**Hand-over after the visit to the conveyor builder**

They need a two-bolt pillow block bearing: a unit that bolts to a flat frame by two feet and carries a turning shaft. They build conveyors, fans and farm machines, and their welded frames never line up. With our other customers I expect 60,000 a year.

**It must fit**
- a 50 mm h7 shaft, 57.2 mm above the frame (ISO 3228, size 210)
- two M16 bolts, nominally 159 mm apart, with that spacing up to 3 mm out
- 125 mm of height above the frame and 70 mm along the shaft
- their grease guns, which couple to DIN 71412 type A heads

**It must do**
- 3 kN running load, down or sideways, at 1,000 r/min for 20,000 hours; fans run lightly loaded at 2,000 r/min
- shocks of 20 kN down and 10 kN up or sideways; 4 kN of occasional thrust along the shaft
- shafts up to 2.5 degrees out of line
- dust, chaff and splashed water, from -10 to 80 °C
- fresh grease without dismantling, through an inlet that stays clean

One fitter holds it in place with one hand, so 3.2 kg at most. When the bearing wears out, they want to take the shaft out and renew only the worn part. What is bolted to the frame should stay.

**Cost and making**

Factory cost should stay under 10 euros. We make it ourselves, as a bearing maker. One limit: our press cuts and flanges flat strip, but can't squeeze a narrow ring blank inward to a smaller diameter.

---

The running load sets the bearing and the shocks set the body. I start with the cheapest thing that could carry the shaft, a greased bronze bush. Even at the full 70 mm of length, 3 kN at 1,000 r/min rubs at 2.6 m/s. With a friction of 0.1 that makes 3,000 × 0.1 × 2.6 = 780 W of heat, far too much for a small block. It has to roll.

One row of ten 12.7 mm balls on a 70 mm circle gives a dynamic rating of 1.3 × 59.9 × 10^(2/3) × 12.7^1.8 = 35 kN. Life at 3 kN is (35/3)³ = 1,590 million turns, or 26,500 hours at 1,000 r/min. The static rating is 14.4 × 10 × 12.7² = 23.2 kN. Ten balls of 11.1 mm would give about 18 kN and fail the 20 kN shock.

**A shaft that never lies true**

A rigid housing would force 2.5 degrees of error into the balls. A double-row self-aligning bearing takes the angle inside itself, but needs a second row of balls, and the cost aim rules it out. I make the outside of the outer ring a 90 mm sphere instead, in a spherical seat 22 mm wide, so the whole insert swivels once at fitting and then stays.

The ring must get into that seat. A split housing needs a cap, bolts and two more machined faces. I keep one piece and cut two loading slots in its back half, 29 mm wide and out to 46.5 mm radius. The 24 mm wide ring goes in edgewise and is swung through 90 degrees. The price is a wall of only about 7.5 mm outside the slots.

The seat is 0.01 mm smaller than the sphere, so friction holds the angle. That rules out aluminium: 60 K of warming would open its seat about 0.06 mm more than the steel ring grows. Iron grows about as much as the ring, which runs the warmer of the two, so the seat keeps its grip when warm. Should the ring creep all the same, a 2.5 mm spring pin in its outside meets the side of a loading slot after about 11 degrees one way or 23 the other.

**The iron body**

At this volume green-sand casting pays. The mould parts in the middle plane and draws along the shaft, so the ring and legs carry 2 degrees of draft and the corners are filleted. The vertical bolt slots are cored. The base has 3 mm of stock for milling; the seat is turned and then ground, because the grip needs a band of 0.017 mm.

The iron is ductile, EN-GJS-400-15, because the loading slots leave so thin a wall. A sideways shock of 11.6 kN puts about 120 MPa into it. Grey iron breaks at 200, a factor of only 200/120 = 1.7, too little for a brittle metal that holds a turning shaft. For 67 MPa and a factor of 3, a grey wall would have to be at least 7.5 × √(120/67) = 10 mm thick, which costs weight and perhaps spanner room at the bolts. Ductile iron breaks at 400 MPa, and yields first, at 250.

To keep the unit light enough for one hand, only the feet are the full 60 mm wide. The body is 39 mm wide at axis height and the web between the feet 26 mm, with an arch under it. The feet rise to 21 mm at the bolt pads. Slots of 20 × 25 mm let an M16 bolt sit 4.5 mm either side of nominal.

**Holding the shaft**

A tapered sleeve or an eccentric collar grips well, but each adds machined pieces. For cost I lengthen the inner ring at the front and tap it for two M10 × 1.25 set screws, 120 degrees apart. At 22 N m each presses with about 22/(0.2 × 0.010) = 11 kN. The far side of the bore answers with another 11 kN, so 33 kN of contact at a friction of 0.15 holds 5 kN of thrust.

Both rings are turned from 100Cr6 tube, drilled while soft, hardened, ground and honed. The inner ring stays soft at its tapped end. The steel behind each raceway is 3.6 mm thick.

Riveted steel cage halves need just the inward squeeze that our press can't do. I mould the cage in PA6-GF30 as one ring with two claws at each ball, which snap 0.3 mm over it from the back. It needs no rivets and no slide in the mould.

**Grit out, grease in**

A rubber lip alone would face the chaff directly. I put a pressed slinger in front of it, turning with the shaft, its rim 0.5 mm inside the wall of a fixed seal case. Behind that gap a nitrile lip rubs on the ground inner ring. It leans outward, so it resists dirt and lets surplus grease escape. The case's edge is rolled into a groove of the outer ring. At 1 bar, grease pushes on it with 0.1 × π/4 × (81.6² − 63²) = 210 N, and the groove's sloping flank takes that by shape.

Grease enters at a bought M6 nipple. Upright on its boss, with its cap on, it would reach 57.2 + 56.5 + 12.2 = 125.9 mm, which is too high. I lean it 46.5 degrees to the side. A 4 mm groove in the seat carries the grease round to a 2.5 mm groove in the ring, and a slanted 2 mm hole leads to the balls. The grooves lie 6.5 mm in front of the ball plane, away from the loading slots. At 3 degrees of tilt the ring's groove shifts 2.4 mm and is still covered by 0.9 mm of seat. I take that as the working limit. A polyethylene cap on a strap keeps the nipple clean.

Balls, set screws, pin and nipple are bought.

**Putting it together**

The inner ring is pushed aside, the balls are fed into the gap and spaced, and the cage snaps on. Grease, seals, slingers and stop pin follow. Inserts and seats are gauged, sorted into three sizes and paired for 0.003 to 0.015 mm of grip, and a bar in the bore swings the insert home. One to three dots, punched into the end of a foot, tell the seat's size when a spare is needed. The set screws go in next, backed clear of the bore. The cap's keeper ring is laid on the boss, the nipple is screwed in through it, and the cap is snapped on.

**Against the hand-over note**

- **Fit:** met. Bore 50 H7, axis at 57.2 mm, bolt setting ±4.5 mm, and a DIN 71412 A head.
- **Room and mass:** met. It is 112 mm high, 62.6 mm along the shaft (about 64 mm when tilted), and 2.6 kg.
- **Life:** met for the bearing, at 26,500 hours.
- **Running load on the iron:** met for a sideways load by my own guide value, which is an eighth of the breaking stress for a cycling load. I estimate about 31 MPa at 3 kN, and ductile iron may have 400/8 = 50. Grey iron could have only 25. The loading slots make the stress that high, so it still needs a fatigue test, which must cover the downward load too.
- **Shocks:** 20 kN down is within the balls' 23.2 kN, but the iron under them is to be tested. For 11.6 kN I estimate 67 MPa in the iron upward, and 120 MPa sideways. It breaks at 400 or more, so sideways the factor is 400/120 = 3.3, and 250/120 = 2.1 against yielding; both directions are to be tested. Sideways the feet hold by friction along their slots, so each bolt needs some 50 kN of preload: 2 × 50 × 0.15 = 15 kN.
- **Thrust:** 5 kN by the working above; to be tested. Screw torque must be checked after the first day.
- **Misalignment:** met, with 3 degrees each way.
- **2,000 r/min, dust, water and temperature:** to be tested. The lip runs at 6.6 m/s, and the materials suit -10 to 80 °C.
- **Greasing:** met for access and a covered inlet; flow is to be tested.
- **Renewing the worn part:** met, with spares bought by size. The insert swings out and the housing stays, but a spare taken at random could sit anywhere from 0.007 mm loose to 0.025 mm tight. So we stock and sell spare inserts in three sizes, with the same dots on the box as on the foot. Rings of 89.985 to 89.990 mm go into seats of 89.975 to 89.982 mm, rings up to 89.995 into seats up to 89.987, and rings up to 90.000 into seats up to 89.992. The least grip is 89.985 − 89.982 = 0.003 mm, and the most is 89.990 − 89.975 = 0.015 mm. No seat may be wider than 89.992 mm, because even our largest size of spare would not be sure of 0.003 mm of grip in it.
- **Cost:** not costed, so the 10 euros stay open until all parts and their assembly are priced at 60,000 a year, before release. The one-piece housing, single row of balls and set screws serve it; ductile iron is dearer than grey and works against it.

The unit has no guard, so the machine must cover the shaft and the set screws.

design.py (build123d, millimetres) builds the pieces and their assembly, and ends with product, the parts list, where each made piece names the folder of its shop programs. Its other words: bodies: what moves as one, the first standing still; joins: how the copies of a body hold; joints: a tree, each at 0 in the pose drawn; holds_by: the pair that keeps a setting, or hand, or load; flexible: thin and springy; stops: copies that meet at the end of a range; couples: gears, screws, belts and cables; order: each copy with the way it comes from, and how far; show: about six seconds of the product at work; stands: false if it is held, hung or bolted down; mounted: what a wall, door or bench holds; set: formed after fitting; comes_out: pulls right out; planet: wheels on a carrier; part_of: the larger machine; carries: the load of its use; yearly: how many are made in a year; spec: the ratings, loads, sizes and flows of such a product; turn: leaves its place by turning; aside: pushed off its place meanwhile; fills: oil, gas, sand, potting or vacuum in a vessel, not drawn; tolerances: datums, sizes and fits that matter, by piece.

FILE: design.py
"""Two-bolt pillow block bearing, size UCP210, for a 50 mm shaft."""
import math

from build123d import *


# Housing, ISO 3228 size P210
AXIS_Z = 57.2
LENGTH, WIDTH = 206, 60
BOLT_PITCH, SLOT_L, SLOT_W = 159, 25, 20  # slots for M16 bolts
FOOT_X, FOOT_H, TOE_H, FOOT_CORNER = 40, 18.5, 16, 7  # inner end; heights at the inner and outer end
PAD_END, PAD_W, PAD_H = 99, 36, 21
BODY_R, BODY_W = 54.5, 39  # width at the height of the axis
LEAN, SPLAY = 3.5, 1.5  # the body widens and its legs spread toward the feet
FLARE_Z, FLARE_R, FLARE_ANGLE = 25, 12, 60
WEB_W, ARCH_H, ARCH_SPAN = 26, 2.5, 74
MOUTH_R, MOUTH_DRAFT = 47.5, 4
DRAFT, LEAST_DRAFT, BLEND, EDGE = 2, 1, 2, 1.5
SEAM_W, SEAM_H = 5, 0.3  # the fettled parting seam
BASE_STOCK, BOSS_STOCK, CAST_BORE = 3, 1.5, 82  # as cast
SPHERE_D, SEAT_GRIP = 90, 0.01  # the insert's outside, and how tightly the seat holds it
SEAT_D, SEAT_W = SPHERE_D - SEAT_GRIP, 22  # spherical seat, within 90 K7
DOT_R, DOT_Y, DOTS_Z = 1, -8, (4, 7, 10)  # one to three dots on the end of a foot tell the seat's size; drawn for the widest
LOAD_SLOT_W, LOAD_SLOT_R = 29, 46.5  # two loading slots in the back
GREASE_Z = 6.5  # grease port and grooves, from the ball plane toward the long end
SEAT_GROOVE_W, SEAT_GROOVE_D = 4, 92
PORT_ANGLE, PORT_R, BOSS_D, BOSS_SLOPE, BOSS_DRAFT = 46.5, 56.5, 10, 50, 4
PORT_THREAD, PORT_DEEP, PORT_BORE = 6.4, 8, 3

# Insert, ISO 9628 size UC210; z runs from the ball plane toward the long end
BORE, END_D = 50, 62  # bore H7
INNER_L, SHORT_END = 51.6, 19
LONG_END = INNER_L - SHORT_END
BORE_CHAMFER, END_CHAMFER = 1.5, 0.7
LAND_D, LAND_Z = 63, 9.9  # the lips run on the land, and its shoulders stop the slingers
HUB_D, HUB_Z, HUB_LEAD = 62.4, 10.2, 0.7  # the slingers' seats
OUTER_W, OUTER_CHAMFER, SEAL_SEAT_D, SEAL_LEAD = 24, 0.4, 81.6, 0.2
OUTER_BORE, SEAL_SEAT_Z = 78, 9.5
SEAL_GROOVE_D, SEAL_GROOVE_W = 82.8, 1.1  # the seal case is rolled into it
SEAL_FLANK = (SEAL_GROOVE_D - SEAL_SEAT_D) / 2  # the groove's outer flank slopes at 45 degrees
RING_GROOVE_W, RING_GROOVE_D = 2.5, 87.4
GREASE_HOLE, GREASE_SLANT = 2, 9  # the hole slants away from the raceway
BALLS, BALL_D, PITCH_D = 10, 12.7, 70
RACE_R, RADIAL_PLAY = 6.6, 0.03
RACE_OFFSET = RACE_R - BALL_D / 2 - RADIAL_PLAY / 4
INNER_RACE, OUTER_RACE = PITCH_D / 2 + RACE_OFFSET, PITCH_D / 2 - RACE_OFFSET  # centres of the grooves' arcs
PIN_D, PIN_L, PIN_WALL, PIN_SLOT = 2.5, 4, 0.5, 0.4  # stop pin, ISO 8752
PIN_Z, PIN_ANGLE, PIN_FOOT = -6.5, 6, 41.6  # it stands in a loading slot

# Moulded snap cage, open toward the grease hole; many inserts have riveted steel halves instead
CAGE_D, CAGE_BORE, CAGE_T, CAGE_CHAMFER = 76.2, 65.8, 2.5, 1.2  # the ring behind the balls
POCKET_R, POCKET_FLOOR, POCKET_DRAFT = 6.5, 1.2, 3
CAGE_BACK = -POCKET_R - POCKET_FLOOR
CLAW_R, CLAW_H, CLAW_ROOT = 7.9, 8.2, 1  # a pair of claws stands on the ring at each ball
CLAW_CATCH, CLAW_LEAD = 0.3, 25  # each hooks this far over its ball, under a lead-in
HOOK_R = BALL_D / 2 - CLAW_CATCH
HOOK_Z = math.sqrt(POCKET_R**2 - HOOK_R**2)

# Seals and slingers
CASE_T, CASE_BEND, CASE_TOP = 0.4, 0.4, 12
CASE_FOLD = 2 * CASE_BEND + CASE_T  # from wall to wall of a fold
CASE_D = SEAL_SEAT_D - 0.2  # as pressed it drops into its seat
CASE_WALL_D = CASE_D - 4 * CASE_FOLD - 2 * CASE_T
CASE_WEB_Z, CASE_HOLE = SEAL_SEAT_Z, 68  # the web leaves room for the cage
CRIMP_L, CRIMP_ANGLE = 0.8, 45  # the upright edge, and how far it is rolled outward
LIP_T, LIP_BOND = 0.8, 1.5  # the rubber wraps both faces of the web
LIP_Z, LIP_ANGLE, LIP_KNEE_R = 8.6, 35, 32.5  # from its knee the lip leans outward
LIP_GRIP = 0.4  # the lip is drawn as moulded, this far into the land
SLINGER_D, SLINGER_T, SLINGER_BEND, SLINGER_TOP = CASE_WALL_D - 1, 0.5, 0.5, 13
SLINGER_RIM_Z = 10.5  # the rim runs inside the case's wall as a labyrinth
PRESS_FIT = 0.07  # of the slinger's hub

# Set screws, ISO 4029 with a fine thread; the knurl of the point is left plain
SCREW_D, SCREW_PITCH, SCREW_L, SCREW_KEY, SCREW_SOCKET = 10, 1.25, 10, 5, 4
SCREW_POINT, SCREW_CUP, SCREW_CUP_H = 6, 5.4, 1.5
SCREW_Z, SCREW_ANGLES = LONG_END - 9, (210, 330)
SCREW_TIP = BORE / 2 + 0.25  # backed clear of the bore

# Grease nipple, DIN 71412 A M6, and its cap; the taper thread seals and locks, so the hexagon clamps nothing
NIPPLE_D, NIPPLE_PITCH, NIPPLE_DEEP, NIPPLE_AF, NIPPLE_HEX, NIPPLE_HEAD = 6, 1, 5.5, 7, 3, 6.5
NIPPLE_NECK, NIPPLE_H, NIPPLE_BORE = 4.9, 7.5, 2.5
CAP_D, CAP_H, CAP_WALL, CAP_RIM_D = 8.4, 8.4, 0.8, 9.2
CAP_Z = CAP_WALL + NIPPLE_HEX  # the cap stands on the hexagon, its keeper ring lies under it
NUBS, NUB_D, NUB_Z, NUB_ARC = 3, 6.25, 3.4, 24  # they snap under the nipple's head
STRAP_L, STRAP_W = 12, 2.5
TAB_L, TAB_W, TAB_ANGLE = 5, 2.6, -17

UP = (Align.CENTER, Align.CENTER, Align.MIN)
DOWN = (Align.CENTER, Align.CENTER, Align.MAX)
SHOULDER = Vector(0, AXIS_Z) + Vector(BODY_R, 0).rotate(Axis.Z, SPLAY)  # (x, z) of a leg's upper and lower end
ANKLE = Vector(SHOULDER.X + (SHOULDER.Y - FLARE_Z) * math.tan(math.radians(SPLAY)), FLARE_Z)
INSERT = Pos(0, 0, AXIS_Z) * Rot(90, 0, 0)
PORT = Pos(0, -GREASE_Z, AXIS_Z) * Rot(0, -PORT_ANGLE, 0) * Pos(0, 0, PORT_R)
GREASE_WAY = Rot(0, 0, 90 + PORT_ANGLE) * Pos(RING_GROOVE_D / 2, 0, GREASE_Z) * Rot(0, 90 + GREASE_SLANT, 0)


def radial(angle, radius, z):
    """A place on the insert whose own z points away from the shaft."""
    return Rot(0, 0, angle) * Pos(radius, 0, z) * Rot(0, 90, 0)


def edges_at(builder, *points):
    """The edge that passes nearest to each point."""
    return [builder.edges().sort_by_distance(point)[0] for point in points]


def make_pad():
    """The front half of one bolt pad."""
    with BuildPart() as pad:
        with BuildSketch(Plane.XY.offset(FOOT_H / 2)):
            with Locations((PAD_END / 2, 0)):
                SlotOverall(PAD_END, PAD_W)
            split(bisect_by=Plane.XZ)
            split(bisect_by=Plane.YZ.offset(MOUTH_R))
        extrude(amount=PAD_H - FOOT_H / 2)
        draft(pad.faces().sort_by(Axis.Z)[-1], Plane.XZ, LEAST_DRAFT)
    return pad.part


def make_quarter():
    """The front right quarter of the casting, drafted from the parting plane y = 0."""
    bolt, face, side, web = BOLT_PITCH / 2, -BODY_W / 2, -WIDTH / 2, -WEB_W / 2
    with BuildPart() as quarter:
        with BuildSketch(Plane.XZ):  # ring and leg
            with BuildLine():
                leg = Line(SHOULDER, ANKLE)
                flare = JernArc(ANKLE, leg % 1, FLARE_R, FLARE_ANGLE)
                Polyline(flare @ 1, (FOOT_X, (flare @ 1).Y), (FOOT_X, SHOULDER.Y), SHOULDER)
            make_face()
            with Locations((0, AXIS_Z)):
                Circle(BODY_R)
            split(bisect_by=Plane.YZ)
        extrude(amount=WIDTH / 2)
        split(bisect_by=Plane((0, face, AXIS_Z), z_dir=Vector(0, 1, 0).rotate(Axis.X, -LEAN)))
        with BuildSketch(Plane.XZ):  # foot
            Polygon((FOOT_X, -BASE_STOCK), (LENGTH / 2, -BASE_STOCK), (LENGTH / 2, TOE_H), (FOOT_X, FOOT_H), align=None)
        extrude(amount=WIDTH / 2)
        draft([f for f in quarter.faces() if abs(f.normal_at().Y) < 0.01 and f.center().X > 1], Plane.XZ, DRAFT)
        with BuildSketch(Plane.XZ):  # web
            with Locations((0, -BASE_STOCK)):
                Rectangle(MOUTH_R, AXIS_Z, align=Align.MIN)
        extrude(amount=WEB_W / 2)
        split(bisect_by=Plane((0, 0, -BASE_STOCK), z_dir=Vector(0, 0, 1).rotate(Axis.X, -DRAFT)))
        fillet(edges_at(quarter, (LENGTH / 2, side, FOOT_H / 2)), FOOT_CORNER)
        fillet(edges_at(quarter, (BODY_R, face, AXIS_Z)), EDGE)
        add(make_pad())
        fillet(edges_at(quarter, (bolt, -PAD_W / 2, TOE_H)), BLEND)
        fillet(edges_at(quarter, (bolt, -PAD_W / 2, PAD_H)), EDGE / 2)
        fillet(edges_at(quarter, (MOUTH_R, face - BLEND, FOOT_H)), EDGE)
        under_ring = (FOOT_X / 2, web, FOOT_H / 2)
        fillet(edges_at(quarter, under_ring, (FOOT_X, web, FOOT_H / 2), (FOOT_X, web - 2 * BLEND, FLARE_Z)), BLEND)
        fillet(edges_at(quarter, (bolt, side, FOOT_H), (FOOT_X, side, FOOT_H / 2), (FOOT_X, side + 2 * BLEND, FOOT_H)), BLEND)
        with BuildSketch(Plane.XZ) as relief:  # arch between the feet
            with BuildLine():
                arch = ThreePointArc((ARCH_SPAN / 2, 0), (0, ARCH_H), (-ARCH_SPAN / 2, 0))
                Polyline(arch @ 1, (-ARCH_SPAN / 2, -FOOT_H), (ARCH_SPAN / 2, -FOOT_H), arch @ 0)
            make_face()
            fillet(relief.vertices().group_by(Axis.Y)[-1], BLEND)
        extrude(amount=WIDTH, taper=-DRAFT, mode=Mode.SUBTRACT)
    return quarter.part


def make_boss():
    """The nipple's boss as cast. It runs back to the parting plane and widens toward it, so that it draws."""
    top = BOSS_D / 2 - BOSS_STOCK * math.tan(math.radians(BOSS_SLOPE))
    with BuildPart() as boss:
        with BuildSketch(PORT * Pos(0, 0, BOSS_STOCK)):
            with BuildLine():
                nose = CenterArc((0, 0), top, 180 + BOSS_DRAFT, 180 - 2 * BOSS_DRAFT)
                heel = CenterArc((0, GREASE_Z), top + GREASE_Z * math.sin(math.radians(BOSS_DRAFT)), -BOSS_DRAFT, 180 + 2 * BOSS_DRAFT)
                Line(nose @ 1, heel @ 0)
                Line(heel @ 1, nose @ 0)
            make_face()
        extrude(amount=BODY_R - PORT_R - BOSS_STOCK - EDGE)
        draft(boss.faces().sort_by(PORT.z_axis)[1:-1], Plane(PORT).offset(BOSS_STOCK), BOSS_SLOPE)
    return boss.part


def make_casting():
    """The shape of the casting: with its machining stock, without the cored bolt slots."""
    with BuildPart() as casting:
        add(make_quarter())
        mirror(about=Plane.YZ)
        with BuildSketch(Plane.XZ.offset(SEAT_W / 2)):  # recessed mouth
            with Locations((0, AXIS_Z)):
                Circle(MOUTH_R)
        extrude(amount=WIDTH / 2, taper=-MOUTH_DRAFT, mode=Mode.SUBTRACT)
        fillet(edges_at(casting, (0, -BODY_W / 2, AXIS_Z + MOUTH_R), (0, -SEAT_W / 2, AXIS_Z + MOUTH_R)), EDGE)
        with BuildSketch(Plane.XZ):
            with Locations((0, AXIS_Z)):
                Circle(CAST_BORE / 2)
        extrude(amount=WIDTH / 2, taper=-DRAFT, mode=Mode.SUBTRACT)
        mirror(about=Plane.XZ)
        add(make_boss())
        fillet(casting.edges(Select.NEW), 2 * EDGE)
        with BuildSketch(Plane.XZ):  # parting seam, over the ring, down the legs and across the toes
            with BuildLine():
                crest = CenterArc((0, AXIS_Z), BODY_R + SEAM_H, SPLAY, 180 - 2 * SPLAY)
                Polyline(crest @ 1, (-ANKLE.X - SEAM_H, PAD_H), (ANKLE.X + SEAM_H, PAD_H), crest @ 0)
            make_face()
            with Locations((0, AXIS_Z)):
                Circle(MOUTH_R, mode=Mode.SUBTRACT)
            with Locations(*[(side * (LENGTH / 2 + SEAM_H - BLEND), TOE_H / 2 - BLEND) for side in (1, -1)]):
                Rectangle(2 * BLEND, TOE_H)
        extrude(amount=SEAM_W / 2, both=True, taper=DRAFT)
        with BuildPart(mode=Mode.SUBTRACT) as slots:  # loading slots
            with BuildSketch(Plane.XZ) as outline:
                with Locations((0, AXIS_Z)):
                    Circle(LOAD_SLOT_R)
                    Rectangle(LENGTH, LOAD_SLOT_W, mode=Mode.INTERSECT)
                fillet(outline.vertices(), 2 * EDGE)
            extrude(amount=-WIDTH / 2)
            draft(slots.faces().sort_by(Axis.Y)[1:-1], Plane.XZ, LEAST_DRAFT)
            fillet(slots.edges().group_by(Axis.Y)[0], BLEND)
    return casting.part


def make_housing():
    with BuildPart() as housing:
        add(make_casting())
        split(bisect_by=Plane.XY)  # milled base
        with BuildSketch():
            with GridLocations(BOLT_PITCH, 0, 2, 1):
                SlotOverall(SLOT_L, SLOT_W)
        extrude(amount=PAD_H, mode=Mode.SUBTRACT)
        with Locations(INSERT):
            Sphere(SEAT_D / 2, mode=Mode.SUBTRACT)
            with Locations((0, 0, GREASE_Z)):
                Cylinder(SEAT_GROOVE_D / 2, SEAT_GROOVE_W, mode=Mode.SUBTRACT)
        with Locations(*[(LENGTH / 2, DOT_Y, z) for z in DOTS_Z]):  # punched once the seat is gauged
            Sphere(DOT_R, mode=Mode.SUBTRACT)
        with Locations(PORT):  # milled boss, the nipple's tapped hole, and the passage into the groove
            Cylinder(2 * BOSS_D, 2 * BOSS_STOCK, align=UP, mode=Mode.SUBTRACT)
            Hole(NIPPLE_D / 2, PORT_THREAD)
            Hole((NIPPLE_D - NIPPLE_PITCH) / 2, PORT_DEEP)
            Hole(PORT_BORE / 2, PORT_R - CAST_BORE / 2)
    return housing.part


def make_outer_ring():
    seat, groove, flank, face = SEAL_SEAT_D / 2, SEAL_GROOVE_D / 2, SEAL_SEAT_Z + SEAL_GROOVE_W, OUTER_W / 2
    with BuildPart() as ring:
        with BuildSketch(Plane.XZ) as section:
            with Locations((OUTER_BORE / 2, 0)):
                Rectangle(SPHERE_D, OUTER_W, align=(Align.MIN, Align.CENTER))
            Circle(SPHERE_D / 2, mode=Mode.INTERSECT)
            chamfer(section.vertices().group_by(Axis.X)[-1], OUTER_CHAMFER)
            with Locations((OUTER_RACE, 0)):
                Circle(RACE_R, mode=Mode.SUBTRACT)
            recess = Polygon((0, SEAL_SEAT_Z), (groove, SEAL_SEAT_Z), (groove, flank), (seat, flank + SEAL_FLANK),
                             (seat, face - SEAL_LEAD), (seat + SEAL_LEAD, face), (0, face), align=None, mode=Mode.SUBTRACT)
            mirror(recess, about=Plane.XZ, mode=Mode.SUBTRACT)
            with Locations((RING_GROOVE_D / 2, GREASE_Z)):
                Rectangle(SPHERE_D, RING_GROOVE_W, align=(Align.MIN, Align.CENTER), mode=Mode.SUBTRACT)
        revolve(axis=Axis.Z)
        with Locations(GREASE_WAY):
            Hole(GREASE_HOLE / 2, BALL_D)
        with Locations(radial(PIN_ANGLE, PIN_FOOT, PIN_Z)):
            Cylinder(PIN_D / 2, PIN_L, align=UP, mode=Mode.SUBTRACT)
    return ring.part


def land_steps(side):
    """The (r, z) corners of the inner ring's outside on one side of the balls: lead-in, slinger seat and shoulder."""
    steps = [(END_D, SLINGER_TOP), (HUB_D, SLINGER_TOP - HUB_LEAD), (HUB_D, HUB_Z), (LAND_D, LAND_Z)]
    return [(d / 2, side * z) for d, z in steps]


def make_inner_ring():
    with BuildPart() as ring:
        with BuildSketch(Plane.XZ) as section:
            Polygon((BORE / 2, -SHORT_END), (END_D / 2, -SHORT_END), *land_steps(-1), *land_steps(1)[::-1],
                    (END_D / 2, LONG_END), (BORE / 2, LONG_END), align=None)
            chamfer([section.vertices().sort_by_distance((END_D / 2, z))[0] for z in (-SHORT_END, LONG_END)], END_CHAMFER)
            chamfer(section.vertices().group_by(Axis.X)[0], BORE_CHAMFER)
            with Locations((INNER_RACE, 0)):
                Circle(RACE_R, mode=Mode.SUBTRACT)
        revolve(axis=Axis.Z)
        with Locations(*[radial(angle, END_D / 2, SCREW_Z) for angle in SCREW_ANGLES]):
            Hole(SCREW_D / 2, SCREW_L)
    return ring.part


def make_ball():
    with BuildPart() as ball:
        Sphere(BALL_D / 2)
    return ball.part


BALL_PLACES = PolarLocations(PITCH_D / 2, BALLS, -90).locations


def make_half_pocket(turn):
    """Turn 0: the outer half of a pocket, open to the front over its floor. Turn 180: the inner half, open to the back under its hooks."""
    with BuildPart() as pocket:
        with BuildSketch(Plane.XZ):
            with BuildLine():
                cup = CenterArc((0, 0), POCKET_R, -90, 90 - POCKET_DRAFT)
                wall = PolarLine(cup @ 1, BALL_D, direction=cup % 1)
                Polyline(wall @ 1, (0, BALL_D), cup @ 0)
            make_face()
        revolve(axis=Axis.Z)
        split(bisect_by=Plane.YZ.rotated((0, -POCKET_DRAFT, 0)))
    return Rot(0, turn, 0) * pocket.part


def make_cage():
    """A ring with a spherical pocket and two springy claws for each ball. It rides on the balls, clear of both bearing rings."""
    width = (CAGE_D - CAGE_BORE) / 2
    with BuildPart() as cage:
        with BuildSketch(Plane.XY.offset(CAGE_BACK)):
            Circle(PITCH_D)
        extrude(amount=CAGE_T)
        with BuildSketch(Plane.XY.offset(CAGE_BACK + CAGE_T)):  # claws
            with Locations(*BALL_PLACES):
                Circle(CLAW_R)
        extrude(amount=CLAW_H, taper=POCKET_DRAFT)
        fillet(cage.edges(Select.LAST).filter_by(GeomType.CIRCLE).group_by(Axis.Z)[0], CLAW_ROOT)
        with BuildSketch(Plane.XZ):  # rim and bore; the chamfer clears the seal's lip
            with Locations(((CAGE_BORE + width) / 2, CAGE_BACK + CAGE_CHAMFER)):
                Trapezoid(width, BALL_D, 90 - LEAST_DRAFT, align=(Align.CENTER, Align.MIN))
                Trapezoid(width, CAGE_CHAMFER, 90 - POCKET_DRAFT, 45, rotation=180, align=(Align.CENTER, Align.MIN))
        revolve(axis=Axis.Z, mode=Mode.INTERSECT)
        halves = [make_half_pocket(0), make_half_pocket(180)]
        with Locations(*BALL_PLACES):  # pockets, and the hooks' lead-ins
            add(halves, mode=Mode.SUBTRACT)
            with Locations((0, 0, HOOK_Z)):
                Cone(HOOK_R, HOOK_R + CAGE_T * math.tan(math.radians(CLAW_LEAD)), CAGE_T, align=UP, mode=Mode.SUBTRACT)
    return cage.part


def pressed_ring(middle, thickness):
    """A ring of sheet, from its middle line in (r, z)."""
    with BuildPart() as ring:
        with BuildSketch(Plane.XZ):
            sweep(middle.perpendicular_line(thickness, 0), middle)
        revolve(axis=Axis.Z)
    return ring.part


def case_line(hole=CASE_HOLE, crimp=0):
    """The seal case's middle line: web, crown, and an open channel whose outer edge is rolled outward by crimp degrees."""
    bend, web, crown = CASE_FOLD / 2, CASE_WEB_Z + CASE_T / 2, CASE_TOP - CASE_T - CASE_FOLD
    with BuildLine() as line:
        run = Line((hole / 2, web), (CASE_WALL_D / 2 - CASE_BEND, web))
        for turn, length in ((90, crown - CASE_WEB_Z), (-180, crown - SEAL_SEAT_Z), (180 - crimp, CRIMP_L + bend * math.radians(crimp))):
            fold = JernArc(run @ 1, run % 1, bend, turn)
            run = PolarLine(fold @ 1, length, direction=fold % 1)
    return line.wire()


def make_seal_case():
    """As fitted: the channel lies on the ring's shoulder, and a roller running in it has wedged the edge under the groove's flank."""
    return pressed_ring(case_line(crimp=CRIMP_ANGLE), CASE_T)


def slinger_line():
    hub, rim, top = (HUB_D - PRESS_FIT + SLINGER_T) / 2, (SLINGER_D - SLINGER_T) / 2, SLINGER_TOP - SLINGER_T / 2
    with BuildLine() as line:
        FilletPolyline((hub, HUB_Z), (hub, top), (rim, top), (rim, SLINGER_RIM_Z), radius=SLINGER_BEND + SLINGER_T / 2)
    return line.wire()


def make_slinger():
    return pressed_ring(slinger_line(), SLINGER_T)


def lip_corners():
    """The (r, z) corners of the lip: the knee's outer side, the tip, the sealing edge, the knee's inner side."""
    lean, edge = math.radians(LIP_ANGLE), LAND_D / 2 - LIP_GRIP
    knee = LIP_Z - (LIP_KNEE_R - edge) * math.tan(lean)
    return [(LIP_KNEE_R, knee + LIP_T / math.cos(lean)), (edge + LIP_T * math.sin(lean), LIP_Z + LIP_T * math.cos(lean)),
            (edge, LIP_Z), (LIP_KNEE_R, knee)]


def make_seal_lip():
    hole, bond = CASE_HOLE / 2, CASE_HOLE / 2 + LIP_BOND
    inside, outside = CASE_WEB_Z - LIP_T, CASE_WEB_Z + CASE_T + LIP_T
    with BuildPart() as lip:
        with BuildSketch(Plane.XZ):
            Polygon(*lip_corners(), (hole, inside), (bond, inside), (bond, outside), (hole - LIP_T / 2, outside),
                    (hole - LIP_T, CASE_WEB_Z), align=None)
            with Locations((hole, CASE_WEB_Z)):
                Rectangle(LIP_BOND, CASE_T, align=Align.MIN, mode=Mode.SUBTRACT)
        revolve(axis=Axis.Z)
    return lip.part


def make_set_screw():
    with BuildPart() as screw:
        Cylinder(SCREW_D / 2, SCREW_L, align=UP)
        chamfer(screw.edges().group_by(Axis.Z)[0], (SCREW_D - SCREW_POINT) / 2)
        chamfer(screw.edges().group_by(Axis.Z)[-1], SCREW_PITCH / 2)
        Cone(SCREW_CUP / 2, 0, SCREW_CUP_H, align=UP, mode=Mode.SUBTRACT)
        with BuildSketch(Plane.XY.offset(SCREW_L)):
            RegularPolygon(SCREW_KEY / 2, 6, major_radius=False)
        extrude(amount=-SCREW_SOCKET, mode=Mode.SUBTRACT)
    return screw.part


def make_stop_pin():
    with BuildPart() as pin:
        Cylinder(PIN_D / 2, PIN_L, align=UP)
        chamfer(pin.edges().filter_by(GeomType.CIRCLE), PIN_WALL / 2)
        Hole(PIN_D / 2 - PIN_WALL)
        Box(PIN_D, PIN_SLOT, PIN_L, align=(Align.MIN, Align.CENTER, Align.MIN), mode=Mode.SUBTRACT)
    return pin.part


def make_nipple():
    neck, bead = NIPPLE_NECK / 2, NIPPLE_HEAD / 2
    with BuildPart() as nipple:
        Cylinder(NIPPLE_D / 2, NIPPLE_DEEP, align=DOWN)
        chamfer(nipple.edges().group_by(Axis.Z)[0], 0.6)
        with BuildSketch():
            RegularPolygon(NIPPLE_AF / 2, 6, major_radius=False, rotation=30)
        extrude(amount=NIPPLE_HEX)
        with BuildSketch(Plane.XZ):
            with Locations((0, NIPPLE_HEX)):
                Polygon((0, 0), (3, 0), (neck, 1.4), (neck, 2.8), (bead, 3.8), (bead, 4.9), (1.6, NIPPLE_H), (0, NIPPLE_H), align=None)
        revolve(axis=Axis.Z)
        with Locations((0, 0, NIPPLE_HEX + NIPPLE_H)):
            Hole(1, 0.5)
            with Locations((0, 0, -0.9)):
                Sphere(0.9)  # the ball that closes it
        with Locations((0, 0, -NIPPLE_DEEP)):
            Hole(NIPPLE_BORE / 2, NIPPLE_HEX + NIPPLE_DEEP)
    return nipple.part


def make_cap():
    """Cap, strap and keeper ring in one. The strap is moulded in its fitted bow and not flat"""
    out, bore, top, taper = CAP_D / 2, CAP_D / 2 - CAP_WALL, CAP_Z + CAP_H, 0.07
    roof, nub = top - CAP_WALL, CAP_Z + NUB_Z
    with BuildPart() as cap:
        with BuildSketch(Plane.XZ):  # strap
            with Locations((0, (CAP_Z + CAP_WALL) / 2)):
                SlotCenterToCenter(2 * STRAP_L, CAP_Z + CAP_WALL)
                SlotCenterToCenter(2 * STRAP_L, NIPPLE_HEX, mode=Mode.SUBTRACT)
            split(bisect_by=Plane.YZ.offset(CAP_WALL / 2 - out), keep=Keep.BOTTOM)
        extrude(amount=STRAP_W / 2, both=True)
        with BuildSketch(Rot(0, 0, TAB_ANGLE)):  # keeper ring and its tail
            tab = Polygon((bore, -TAB_W / 2), (bore + TAB_L, -CAP_WALL / 2), (bore + TAB_L, CAP_WALL / 2), (bore, TAB_W / 2), align=None)
            fillet(tab.vertices().group_by(Axis.X)[-1], CAP_WALL / 2)
            Circle(out)
            Circle(bore, mode=Mode.SUBTRACT)
        extrude(amount=CAP_WALL)
        with BuildSketch(Plane.XZ) as section:
            Polygon((bore, CAP_Z), (out, CAP_Z), (out, roof), (CAP_RIM_D / 2, roof), (CAP_RIM_D / 2 - taper, top), (0, top), (0, roof),
                    (bore - taper, roof), align=None)
            fillet(section.vertices().sort_by_distance((bore, roof))[0], CAP_WALL / 2)
        revolve(axis=Axis.Z)
        for place in PolarLocations(0, NUBS).locations:  # the wall bends between the nubs, and needn't stretch
            with BuildSketch(place * Plane.XZ.location):
                Polygon((NUB_D / 2, nub), (bore, nub - CAP_WALL), (bore + taper, nub), (bore, nub + CAP_WALL / 2), align=None)
            revolve(axis=Axis.Z, revolution_arc=NUB_ARC)
    return cap.part


if __name__ == "__main__":
    ball, screw = make_ball(), make_set_screw()
    case, lip, slinger = make_seal_case(), make_seal_lip(), make_slinger()
    sides = [INSERT, INSERT * Rot(0, 180, 0)]
    assembly = Compound(children=[
        Location() * make_housing(),  # Housing-1
        INSERT * make_outer_ring(),  # Outer ring-1
        INSERT * make_inner_ring(),  # Inner ring-1
        *[INSERT * place * ball for place in BALL_PLACES],  # Ball
        INSERT * make_cage(),  # Cage-1
        *[side * case for side in sides],  # Seal case
        *[side * lip for side in sides],  # Seal lip
        *[side * slinger for side in sides],  # Slinger
        *[INSERT * radial(angle, SCREW_TIP, SCREW_Z) * screw for angle in SCREW_ANGLES],  # Set screw
        INSERT * radial(PIN_ANGLE, PIN_FOOT, PIN_Z) * make_stop_pin(),  # Stop pin-1
        PORT * Pos(0, 0, CAP_WALL) * Rot(0, 0, TAB_ANGLE - 90) * make_nipple(),  # Grease nipple-1
        PORT * Rot(0, 0, -90) * make_cap(),  # Nipple cap-1
    ])


def copies(name, count):
    return [f"{name}-{n + 1}" for n in range(count)]


CENTRE, FRONT, BACK = [0, 0, AXIS_Z], [0, -1, 0], [0, 1, 0]
SCREWS = [(INSERT * radial(angle, SCREW_TIP, SCREW_Z)).z_axis for angle in SCREW_ANGLES]
NIPPLE = PORT.z_axis
SLOT_ANGLE = math.degrees(math.asin((LOAD_SLOT_W - PIN_D) / 2 / (PIN_FOOT + PIN_L)))
CAGE_RATIO = (1 - BALL_D / PITCH_D) / 2
BALL_RATIO = -CAGE_RATIO * (PITCH_D + BALL_D) / BALL_D
BALL_ORDER = sorted(range(BALLS), key=lambda n: -abs(n - BALLS / 2))  # the farthest from the wide side go in first
RACEWAY = {"size": [-0.01, 0.01], "position": 0.015, "ra": 0.05}  # honed; round within 0.003, groove radius within 0.03

product = {
    "name": "Two-bolt pillow block bearing UCP210",
    "yearly": 60000,
    "part_of": "conveyor",
    "stands": False,
    "mounted": ["Housing-1"],
    "pieces": {
        "Housing": {"folder": "housing", "material": "cast iron EN-GJS-400-15", "finish": "#33574a paint"},
        "Outer ring": {"folder": "outer_ring", "material": "bearing steel 100Cr6", "finish": "bright steel"},
        "Inner ring": {"folder": "inner_ring", "material": "bearing steel 100Cr6", "finish": "bright steel"},
        "Cage": {"folder": "cage", "material": "PA6-GF30", "finish": "dark grey plastic"},
        "Seal case": {"folder": "seal_case", "material": "steel DC01", "finish": "blackened steel", "set": True},
        "Seal lip": {"folder": "seal_lip", "material": "rubber NBR", "finish": "black rubber"},
        "Slinger": {"folder": "slinger", "material": "steel DC01", "finish": "blackened steel"},
        "Nipple cap": {"folder": "nipple_cap", "material": "LDPE", "finish": "#e6e8ea plastic", "flexible": True},
        "Ball": {"bought": f"BALL {BALL_D}"},  # ISO 3290 grade G10, stocked in gauges 0.002 apart; one gauge to a bearing
        "Set screw": {"bought": "socket set screw M10x1.25 x 10, knurled cup point, 45H", "material": "alloy steel 42CrMo4", "finish": "blackened steel", "grams": 4.5,
                      "threads": [{"male": True, "d": SCREW_D, "pitch": SCREW_PITCH, "from": [0, 0, 0], "to": [0, 0, SCREW_L]}]},
        "Stop pin": {"bought": "slotted spring pin ISO 8752 2.5 x 4", "material": "spring steel", "finish": "oiled spring steel", "grams": 0.09, "flexible": True},
        "Grease nipple": {"bought": "grease nipple M6, DIN 71412 A, straight", "material": "zinc steel", "grams": 2.9,
                          "finish": "brass",
                          "threads": [{"male": True, "d": NIPPLE_D, "pitch": NIPPLE_PITCH, "from": [0, 0, -NIPPLE_DEEP], "to": [0, 0, 0]}]},
    },
    "bodies": {
        "housing": ["Housing-1", "Grease nipple-1", "Nipple cap-1"],
        "outer ring": ["Outer ring-1", "Stop pin-1", *copies("Seal case", 2), *copies("Seal lip", 2)],
        "inner ring": ["Inner ring-1", *copies("Slinger", 2)],
        "cage": ["Cage-1"],
        **{ball.lower(): [ball] for ball in copies("Ball", BALLS)},
        "left screw": ["Set screw-1"],
        "right screw": ["Set screw-2"],
    },
    "joins": [
        ["Stop pin-1", "Outer ring-1", "press"],
        ["Nipple cap-1", "Grease nipple-1", "snap"],
        *[["Cage-1", ball, "snap"] for ball in copies("Ball", BALLS)],
        *[[case, "Outer ring-1", "crimp"] for case in copies("Seal case", 2)],
        *[[lip, case, "overmould"] for lip, case in zip(copies("Seal lip", 2), copies("Seal case", 2))],
        *[[slinger, "Inner ring-1", "press"] for slinger in copies("Slinger", 2)],
    ],
    "joints": [
        # The seat's grip holds the angle. Tilt and lean are the working limit: a lever swings the insert on to take it out
        {"name": "align", "type": "ball", "on": "housing", "moves": "outer ring", "at": CENTRE, "axis": BACK, "holds_by": ["Outer ring-1", "Housing-1"],
         "range": {"tilt": [-3, 3], "lean": [-3, 3], "turn": [PIN_ANGLE - SLOT_ANGLE, PIN_ANGLE + SLOT_ANGLE]}},
        {"name": "shaft", "type": "hinge", "on": "outer ring", "moves": "inner ring", "at": CENTRE, "axis": BACK},
        {"name": "cage", "type": "hinge", "on": "outer ring", "moves": "cage", "at": CENTRE, "axis": BACK},
        *[{"name": ball.lower(), "type": "hinge", "on": "cage", "moves": ball.lower(), "at": (INSERT * place).position, "axis": BACK}
          for ball, place in zip(copies("Ball", BALLS), BALL_PLACES)],
        # The screws' inward end is the machine's shaft, which they meet after 72 degrees and bite into
        *[{"name": name, "type": "screw", "on": "inner ring", "moves": name, "at": screw.position, "axis": -screw.direction,
           "pitch": SCREW_PITCH, "range": [-1800, 270], "comes_out": True} for name, screw in zip(("left screw", "right screw"), SCREWS)],
    ],
    "stops": [{"joint": "align.turn", "at": PIN_ANGLE + side * SLOT_ANGLE, "between": ["Stop pin-1", "Housing-1"]} for side in (1, -1)],
    "couples": [
        {"follows": "cage", "drive": "shaft", "ratio": CAGE_RATIO, "between": ["Ball-1", "Outer ring-1"], "friction": True, "planet": True},
        *[{"follows": ball.lower(), "drive": "shaft", "ratio": BALL_RATIO, "between": [ball, "Inner ring-1"], "friction": True, "planet": True}
          for ball in copies("Ball", BALLS)],
    ],
    "order": [
        {"put": ["Housing-1"]},
        {"group": "insert", "steps": [
            {"put": ["Outer ring-1"]},
            {"put": ["Inner ring-1"], "from": FRONT, "travel": 40},
            # Both raceways are gauged, and the ball gauge is picked that gives RADIAL_PLAY within 0.005 (ISO 5753 group C3)
            # All the balls are fed in while the inner ring lies aside, and are spaced after it is centred
            *[{"put": [f"Ball-{n + 1}"], "turn": {"at": CENTRE, "axis": FRONT, "angle": 180 - n * 360 / BALLS},
               "aside": {"Inner ring-1": [0, 0, -6]}, "path": [[0, 0, -3], [0, 30, 0]]} for n in BALL_ORDER],
            {"put": ["Cage-1"], "from": BACK, "travel": 25},  # its claws snap over the spaced balls
            # Each lip is moulded onto its case, and is never handled alone
            {"group": "front seal", "steps": [{"put": ["Seal case-1"]}, {"put": ["Seal lip-1"], "from": FRONT, "travel": 5}]},
            {"put": ["@front seal"], "from": FRONT, "travel": 30},
            {"group": "back seal", "steps": [{"put": ["Seal case-2"]}, {"put": ["Seal lip-2"], "from": BACK, "travel": 5}]},
            {"put": ["@back seal"], "from": BACK, "travel": 15},
            {"put": ["Slinger-1"], "from": FRONT, "travel": 25},
            {"put": ["Slinger-2"], "from": BACK, "travel": 12},
            {"put": ["Stop pin-1"], "from": (INSERT * radial(PIN_ANGLE, 0, 0)).z_axis.direction, "travel": 6},
        ]},
        # Seats and inserts are gauged and paired for a grip of 0.003 to 0.015, and a bar in the bore swings the insert home
        {"put": ["@insert"], "turn": {"at": CENTRE, "axis": [1, 0, 0], "angle": -90}, "path": [[0, 2, 0], [0, 6, -1.5], [0, 70, 0]]},
        *[{"put": [name], "from": screw.direction, "travel": 8} for name, screw in zip(copies("Set screw", 2), SCREWS)],
        # The keeper ring is laid on the boss, the nipple is screwed in through it with the cap bent aside, and the cap is snapped on
        {"put": ["Nipple cap-1"], "from": NIPPLE.direction, "travel": 12},
        {"put": ["Grease nipple-1"], "from": NIPPLE.direction, "travel": 20},
    ],
    "show": [
        {"move": {"align.tilt": 3}, "seconds": 0.6},
        {"move": {"align.tilt": -3}, "seconds": 0.8},
        {"move": {"align.tilt": 0}, "seconds": 0.5},
        {"move": {"left screw": 180, "right screw": 180}, "seconds": 0.8},
        {"move": {"shaft": 1080}, "seconds": 3.5, "steady": True},
    ],
    "carries": [{"on": ["Inner ring-1"], "newtons": 3500}],
    "fills": [{"in": "Outer ring-1", "of": "lithium grease NLGI 2", "litres": 0.007}],  # it lies between both rings and the seals
    "tolerances": {  # spheres and raceways are gauged across the ball plane
        "Housing": {"general": "ISO 2768-mK", "datums": [[BOLT_PITCH / 2 - SLOT_L, 0, 0]],
                    "features": [{"at": [0, 0, AXIS_Z - SEAT_D / 2], "size": [-0.015, 0.002], "position": 0.3, "ra": 0.8}]},  # seat, and its height
        "Outer ring": {"datums": [[SEAL_GROOVE_D / 2, 0, OUTER_W / 2]],
                       "features": [{"at": [SPHERE_D / 2, 0, 0], "size": "h5", "ra": 0.8},
                                    {"at": [OUTER_RACE + RACE_R, 0, 0], **RACEWAY},
                                    *[{"at": [SEAL_SEAT_D / 2, 0, side * (OUTER_W - 1) / 2], "size": "JS10"} for side in (1, -1)]]},
        "Inner ring": {"features": [{"at": [BORE / 2, 0, 0], "size": "H7", "ra": 0.8},
                                    {"at": [INNER_RACE - RACE_R, 0, 0], **RACEWAY},
                                    *[{"at": [LAND_D / 2, 0, side * LIP_Z], "size": "h8", "ra": 0.4} for side in (1, -1)],
                                    *[{"at": [HUB_D / 2, 0, side * (HUB_Z + 1)], "size": "js6"} for side in (1, -1)]]},
        "Seal case": {"features": [{"at": [CASE_WALL_D / 2, 0, HUB_Z], "size": [-0.1, 0.1]}]},
        "Slinger": {"features": [{"at": [(HUB_D - PRESS_FIT) / 2, 0, HUB_Z + 1], "size": [-0.045, 0.04]}]},
    },
    "spec": {
        "size": [LENGTH, None, 112],
        "grams": 2600,
        "mates": [["Housing-1", "UCP 210"], ["Inner ring-1", "shaft 50 h7"], ["Grease nipple-1", "DIN 71412 coupler"]],
        "loads": [{"on": "Inner ring-1", "newtons": 23200, "way": [0, 0, -1]}, {"on": "Inner ring-1", "newtons": 4600, "way": BACK},
                  {"on": "Inner ring-1", "newtons": 11600, "way": [0, 0, 1]}, {"on": "Inner ring-1", "newtons": 11600, "way": [1, 0, 0]},
                  {"joint": "left screw", "newton_metres": 22}],
        # 1 bar is what the lips let build up in the bearing; a gun gives far more at the nipple
        "flows": [{"of": "grease", "bar": 1, "in": (PORT * Pos(0, 0, -1)).position, "bore": GREASE_HOLE,
                   "out": (INSERT * GREASE_WAY * Pos(0, 0, (OUTER_BORE - RING_GROOVE_D) / 2 - 1)).position}],
        "rpm": 2300,
        "celsius": [-20, 100],
    },
}
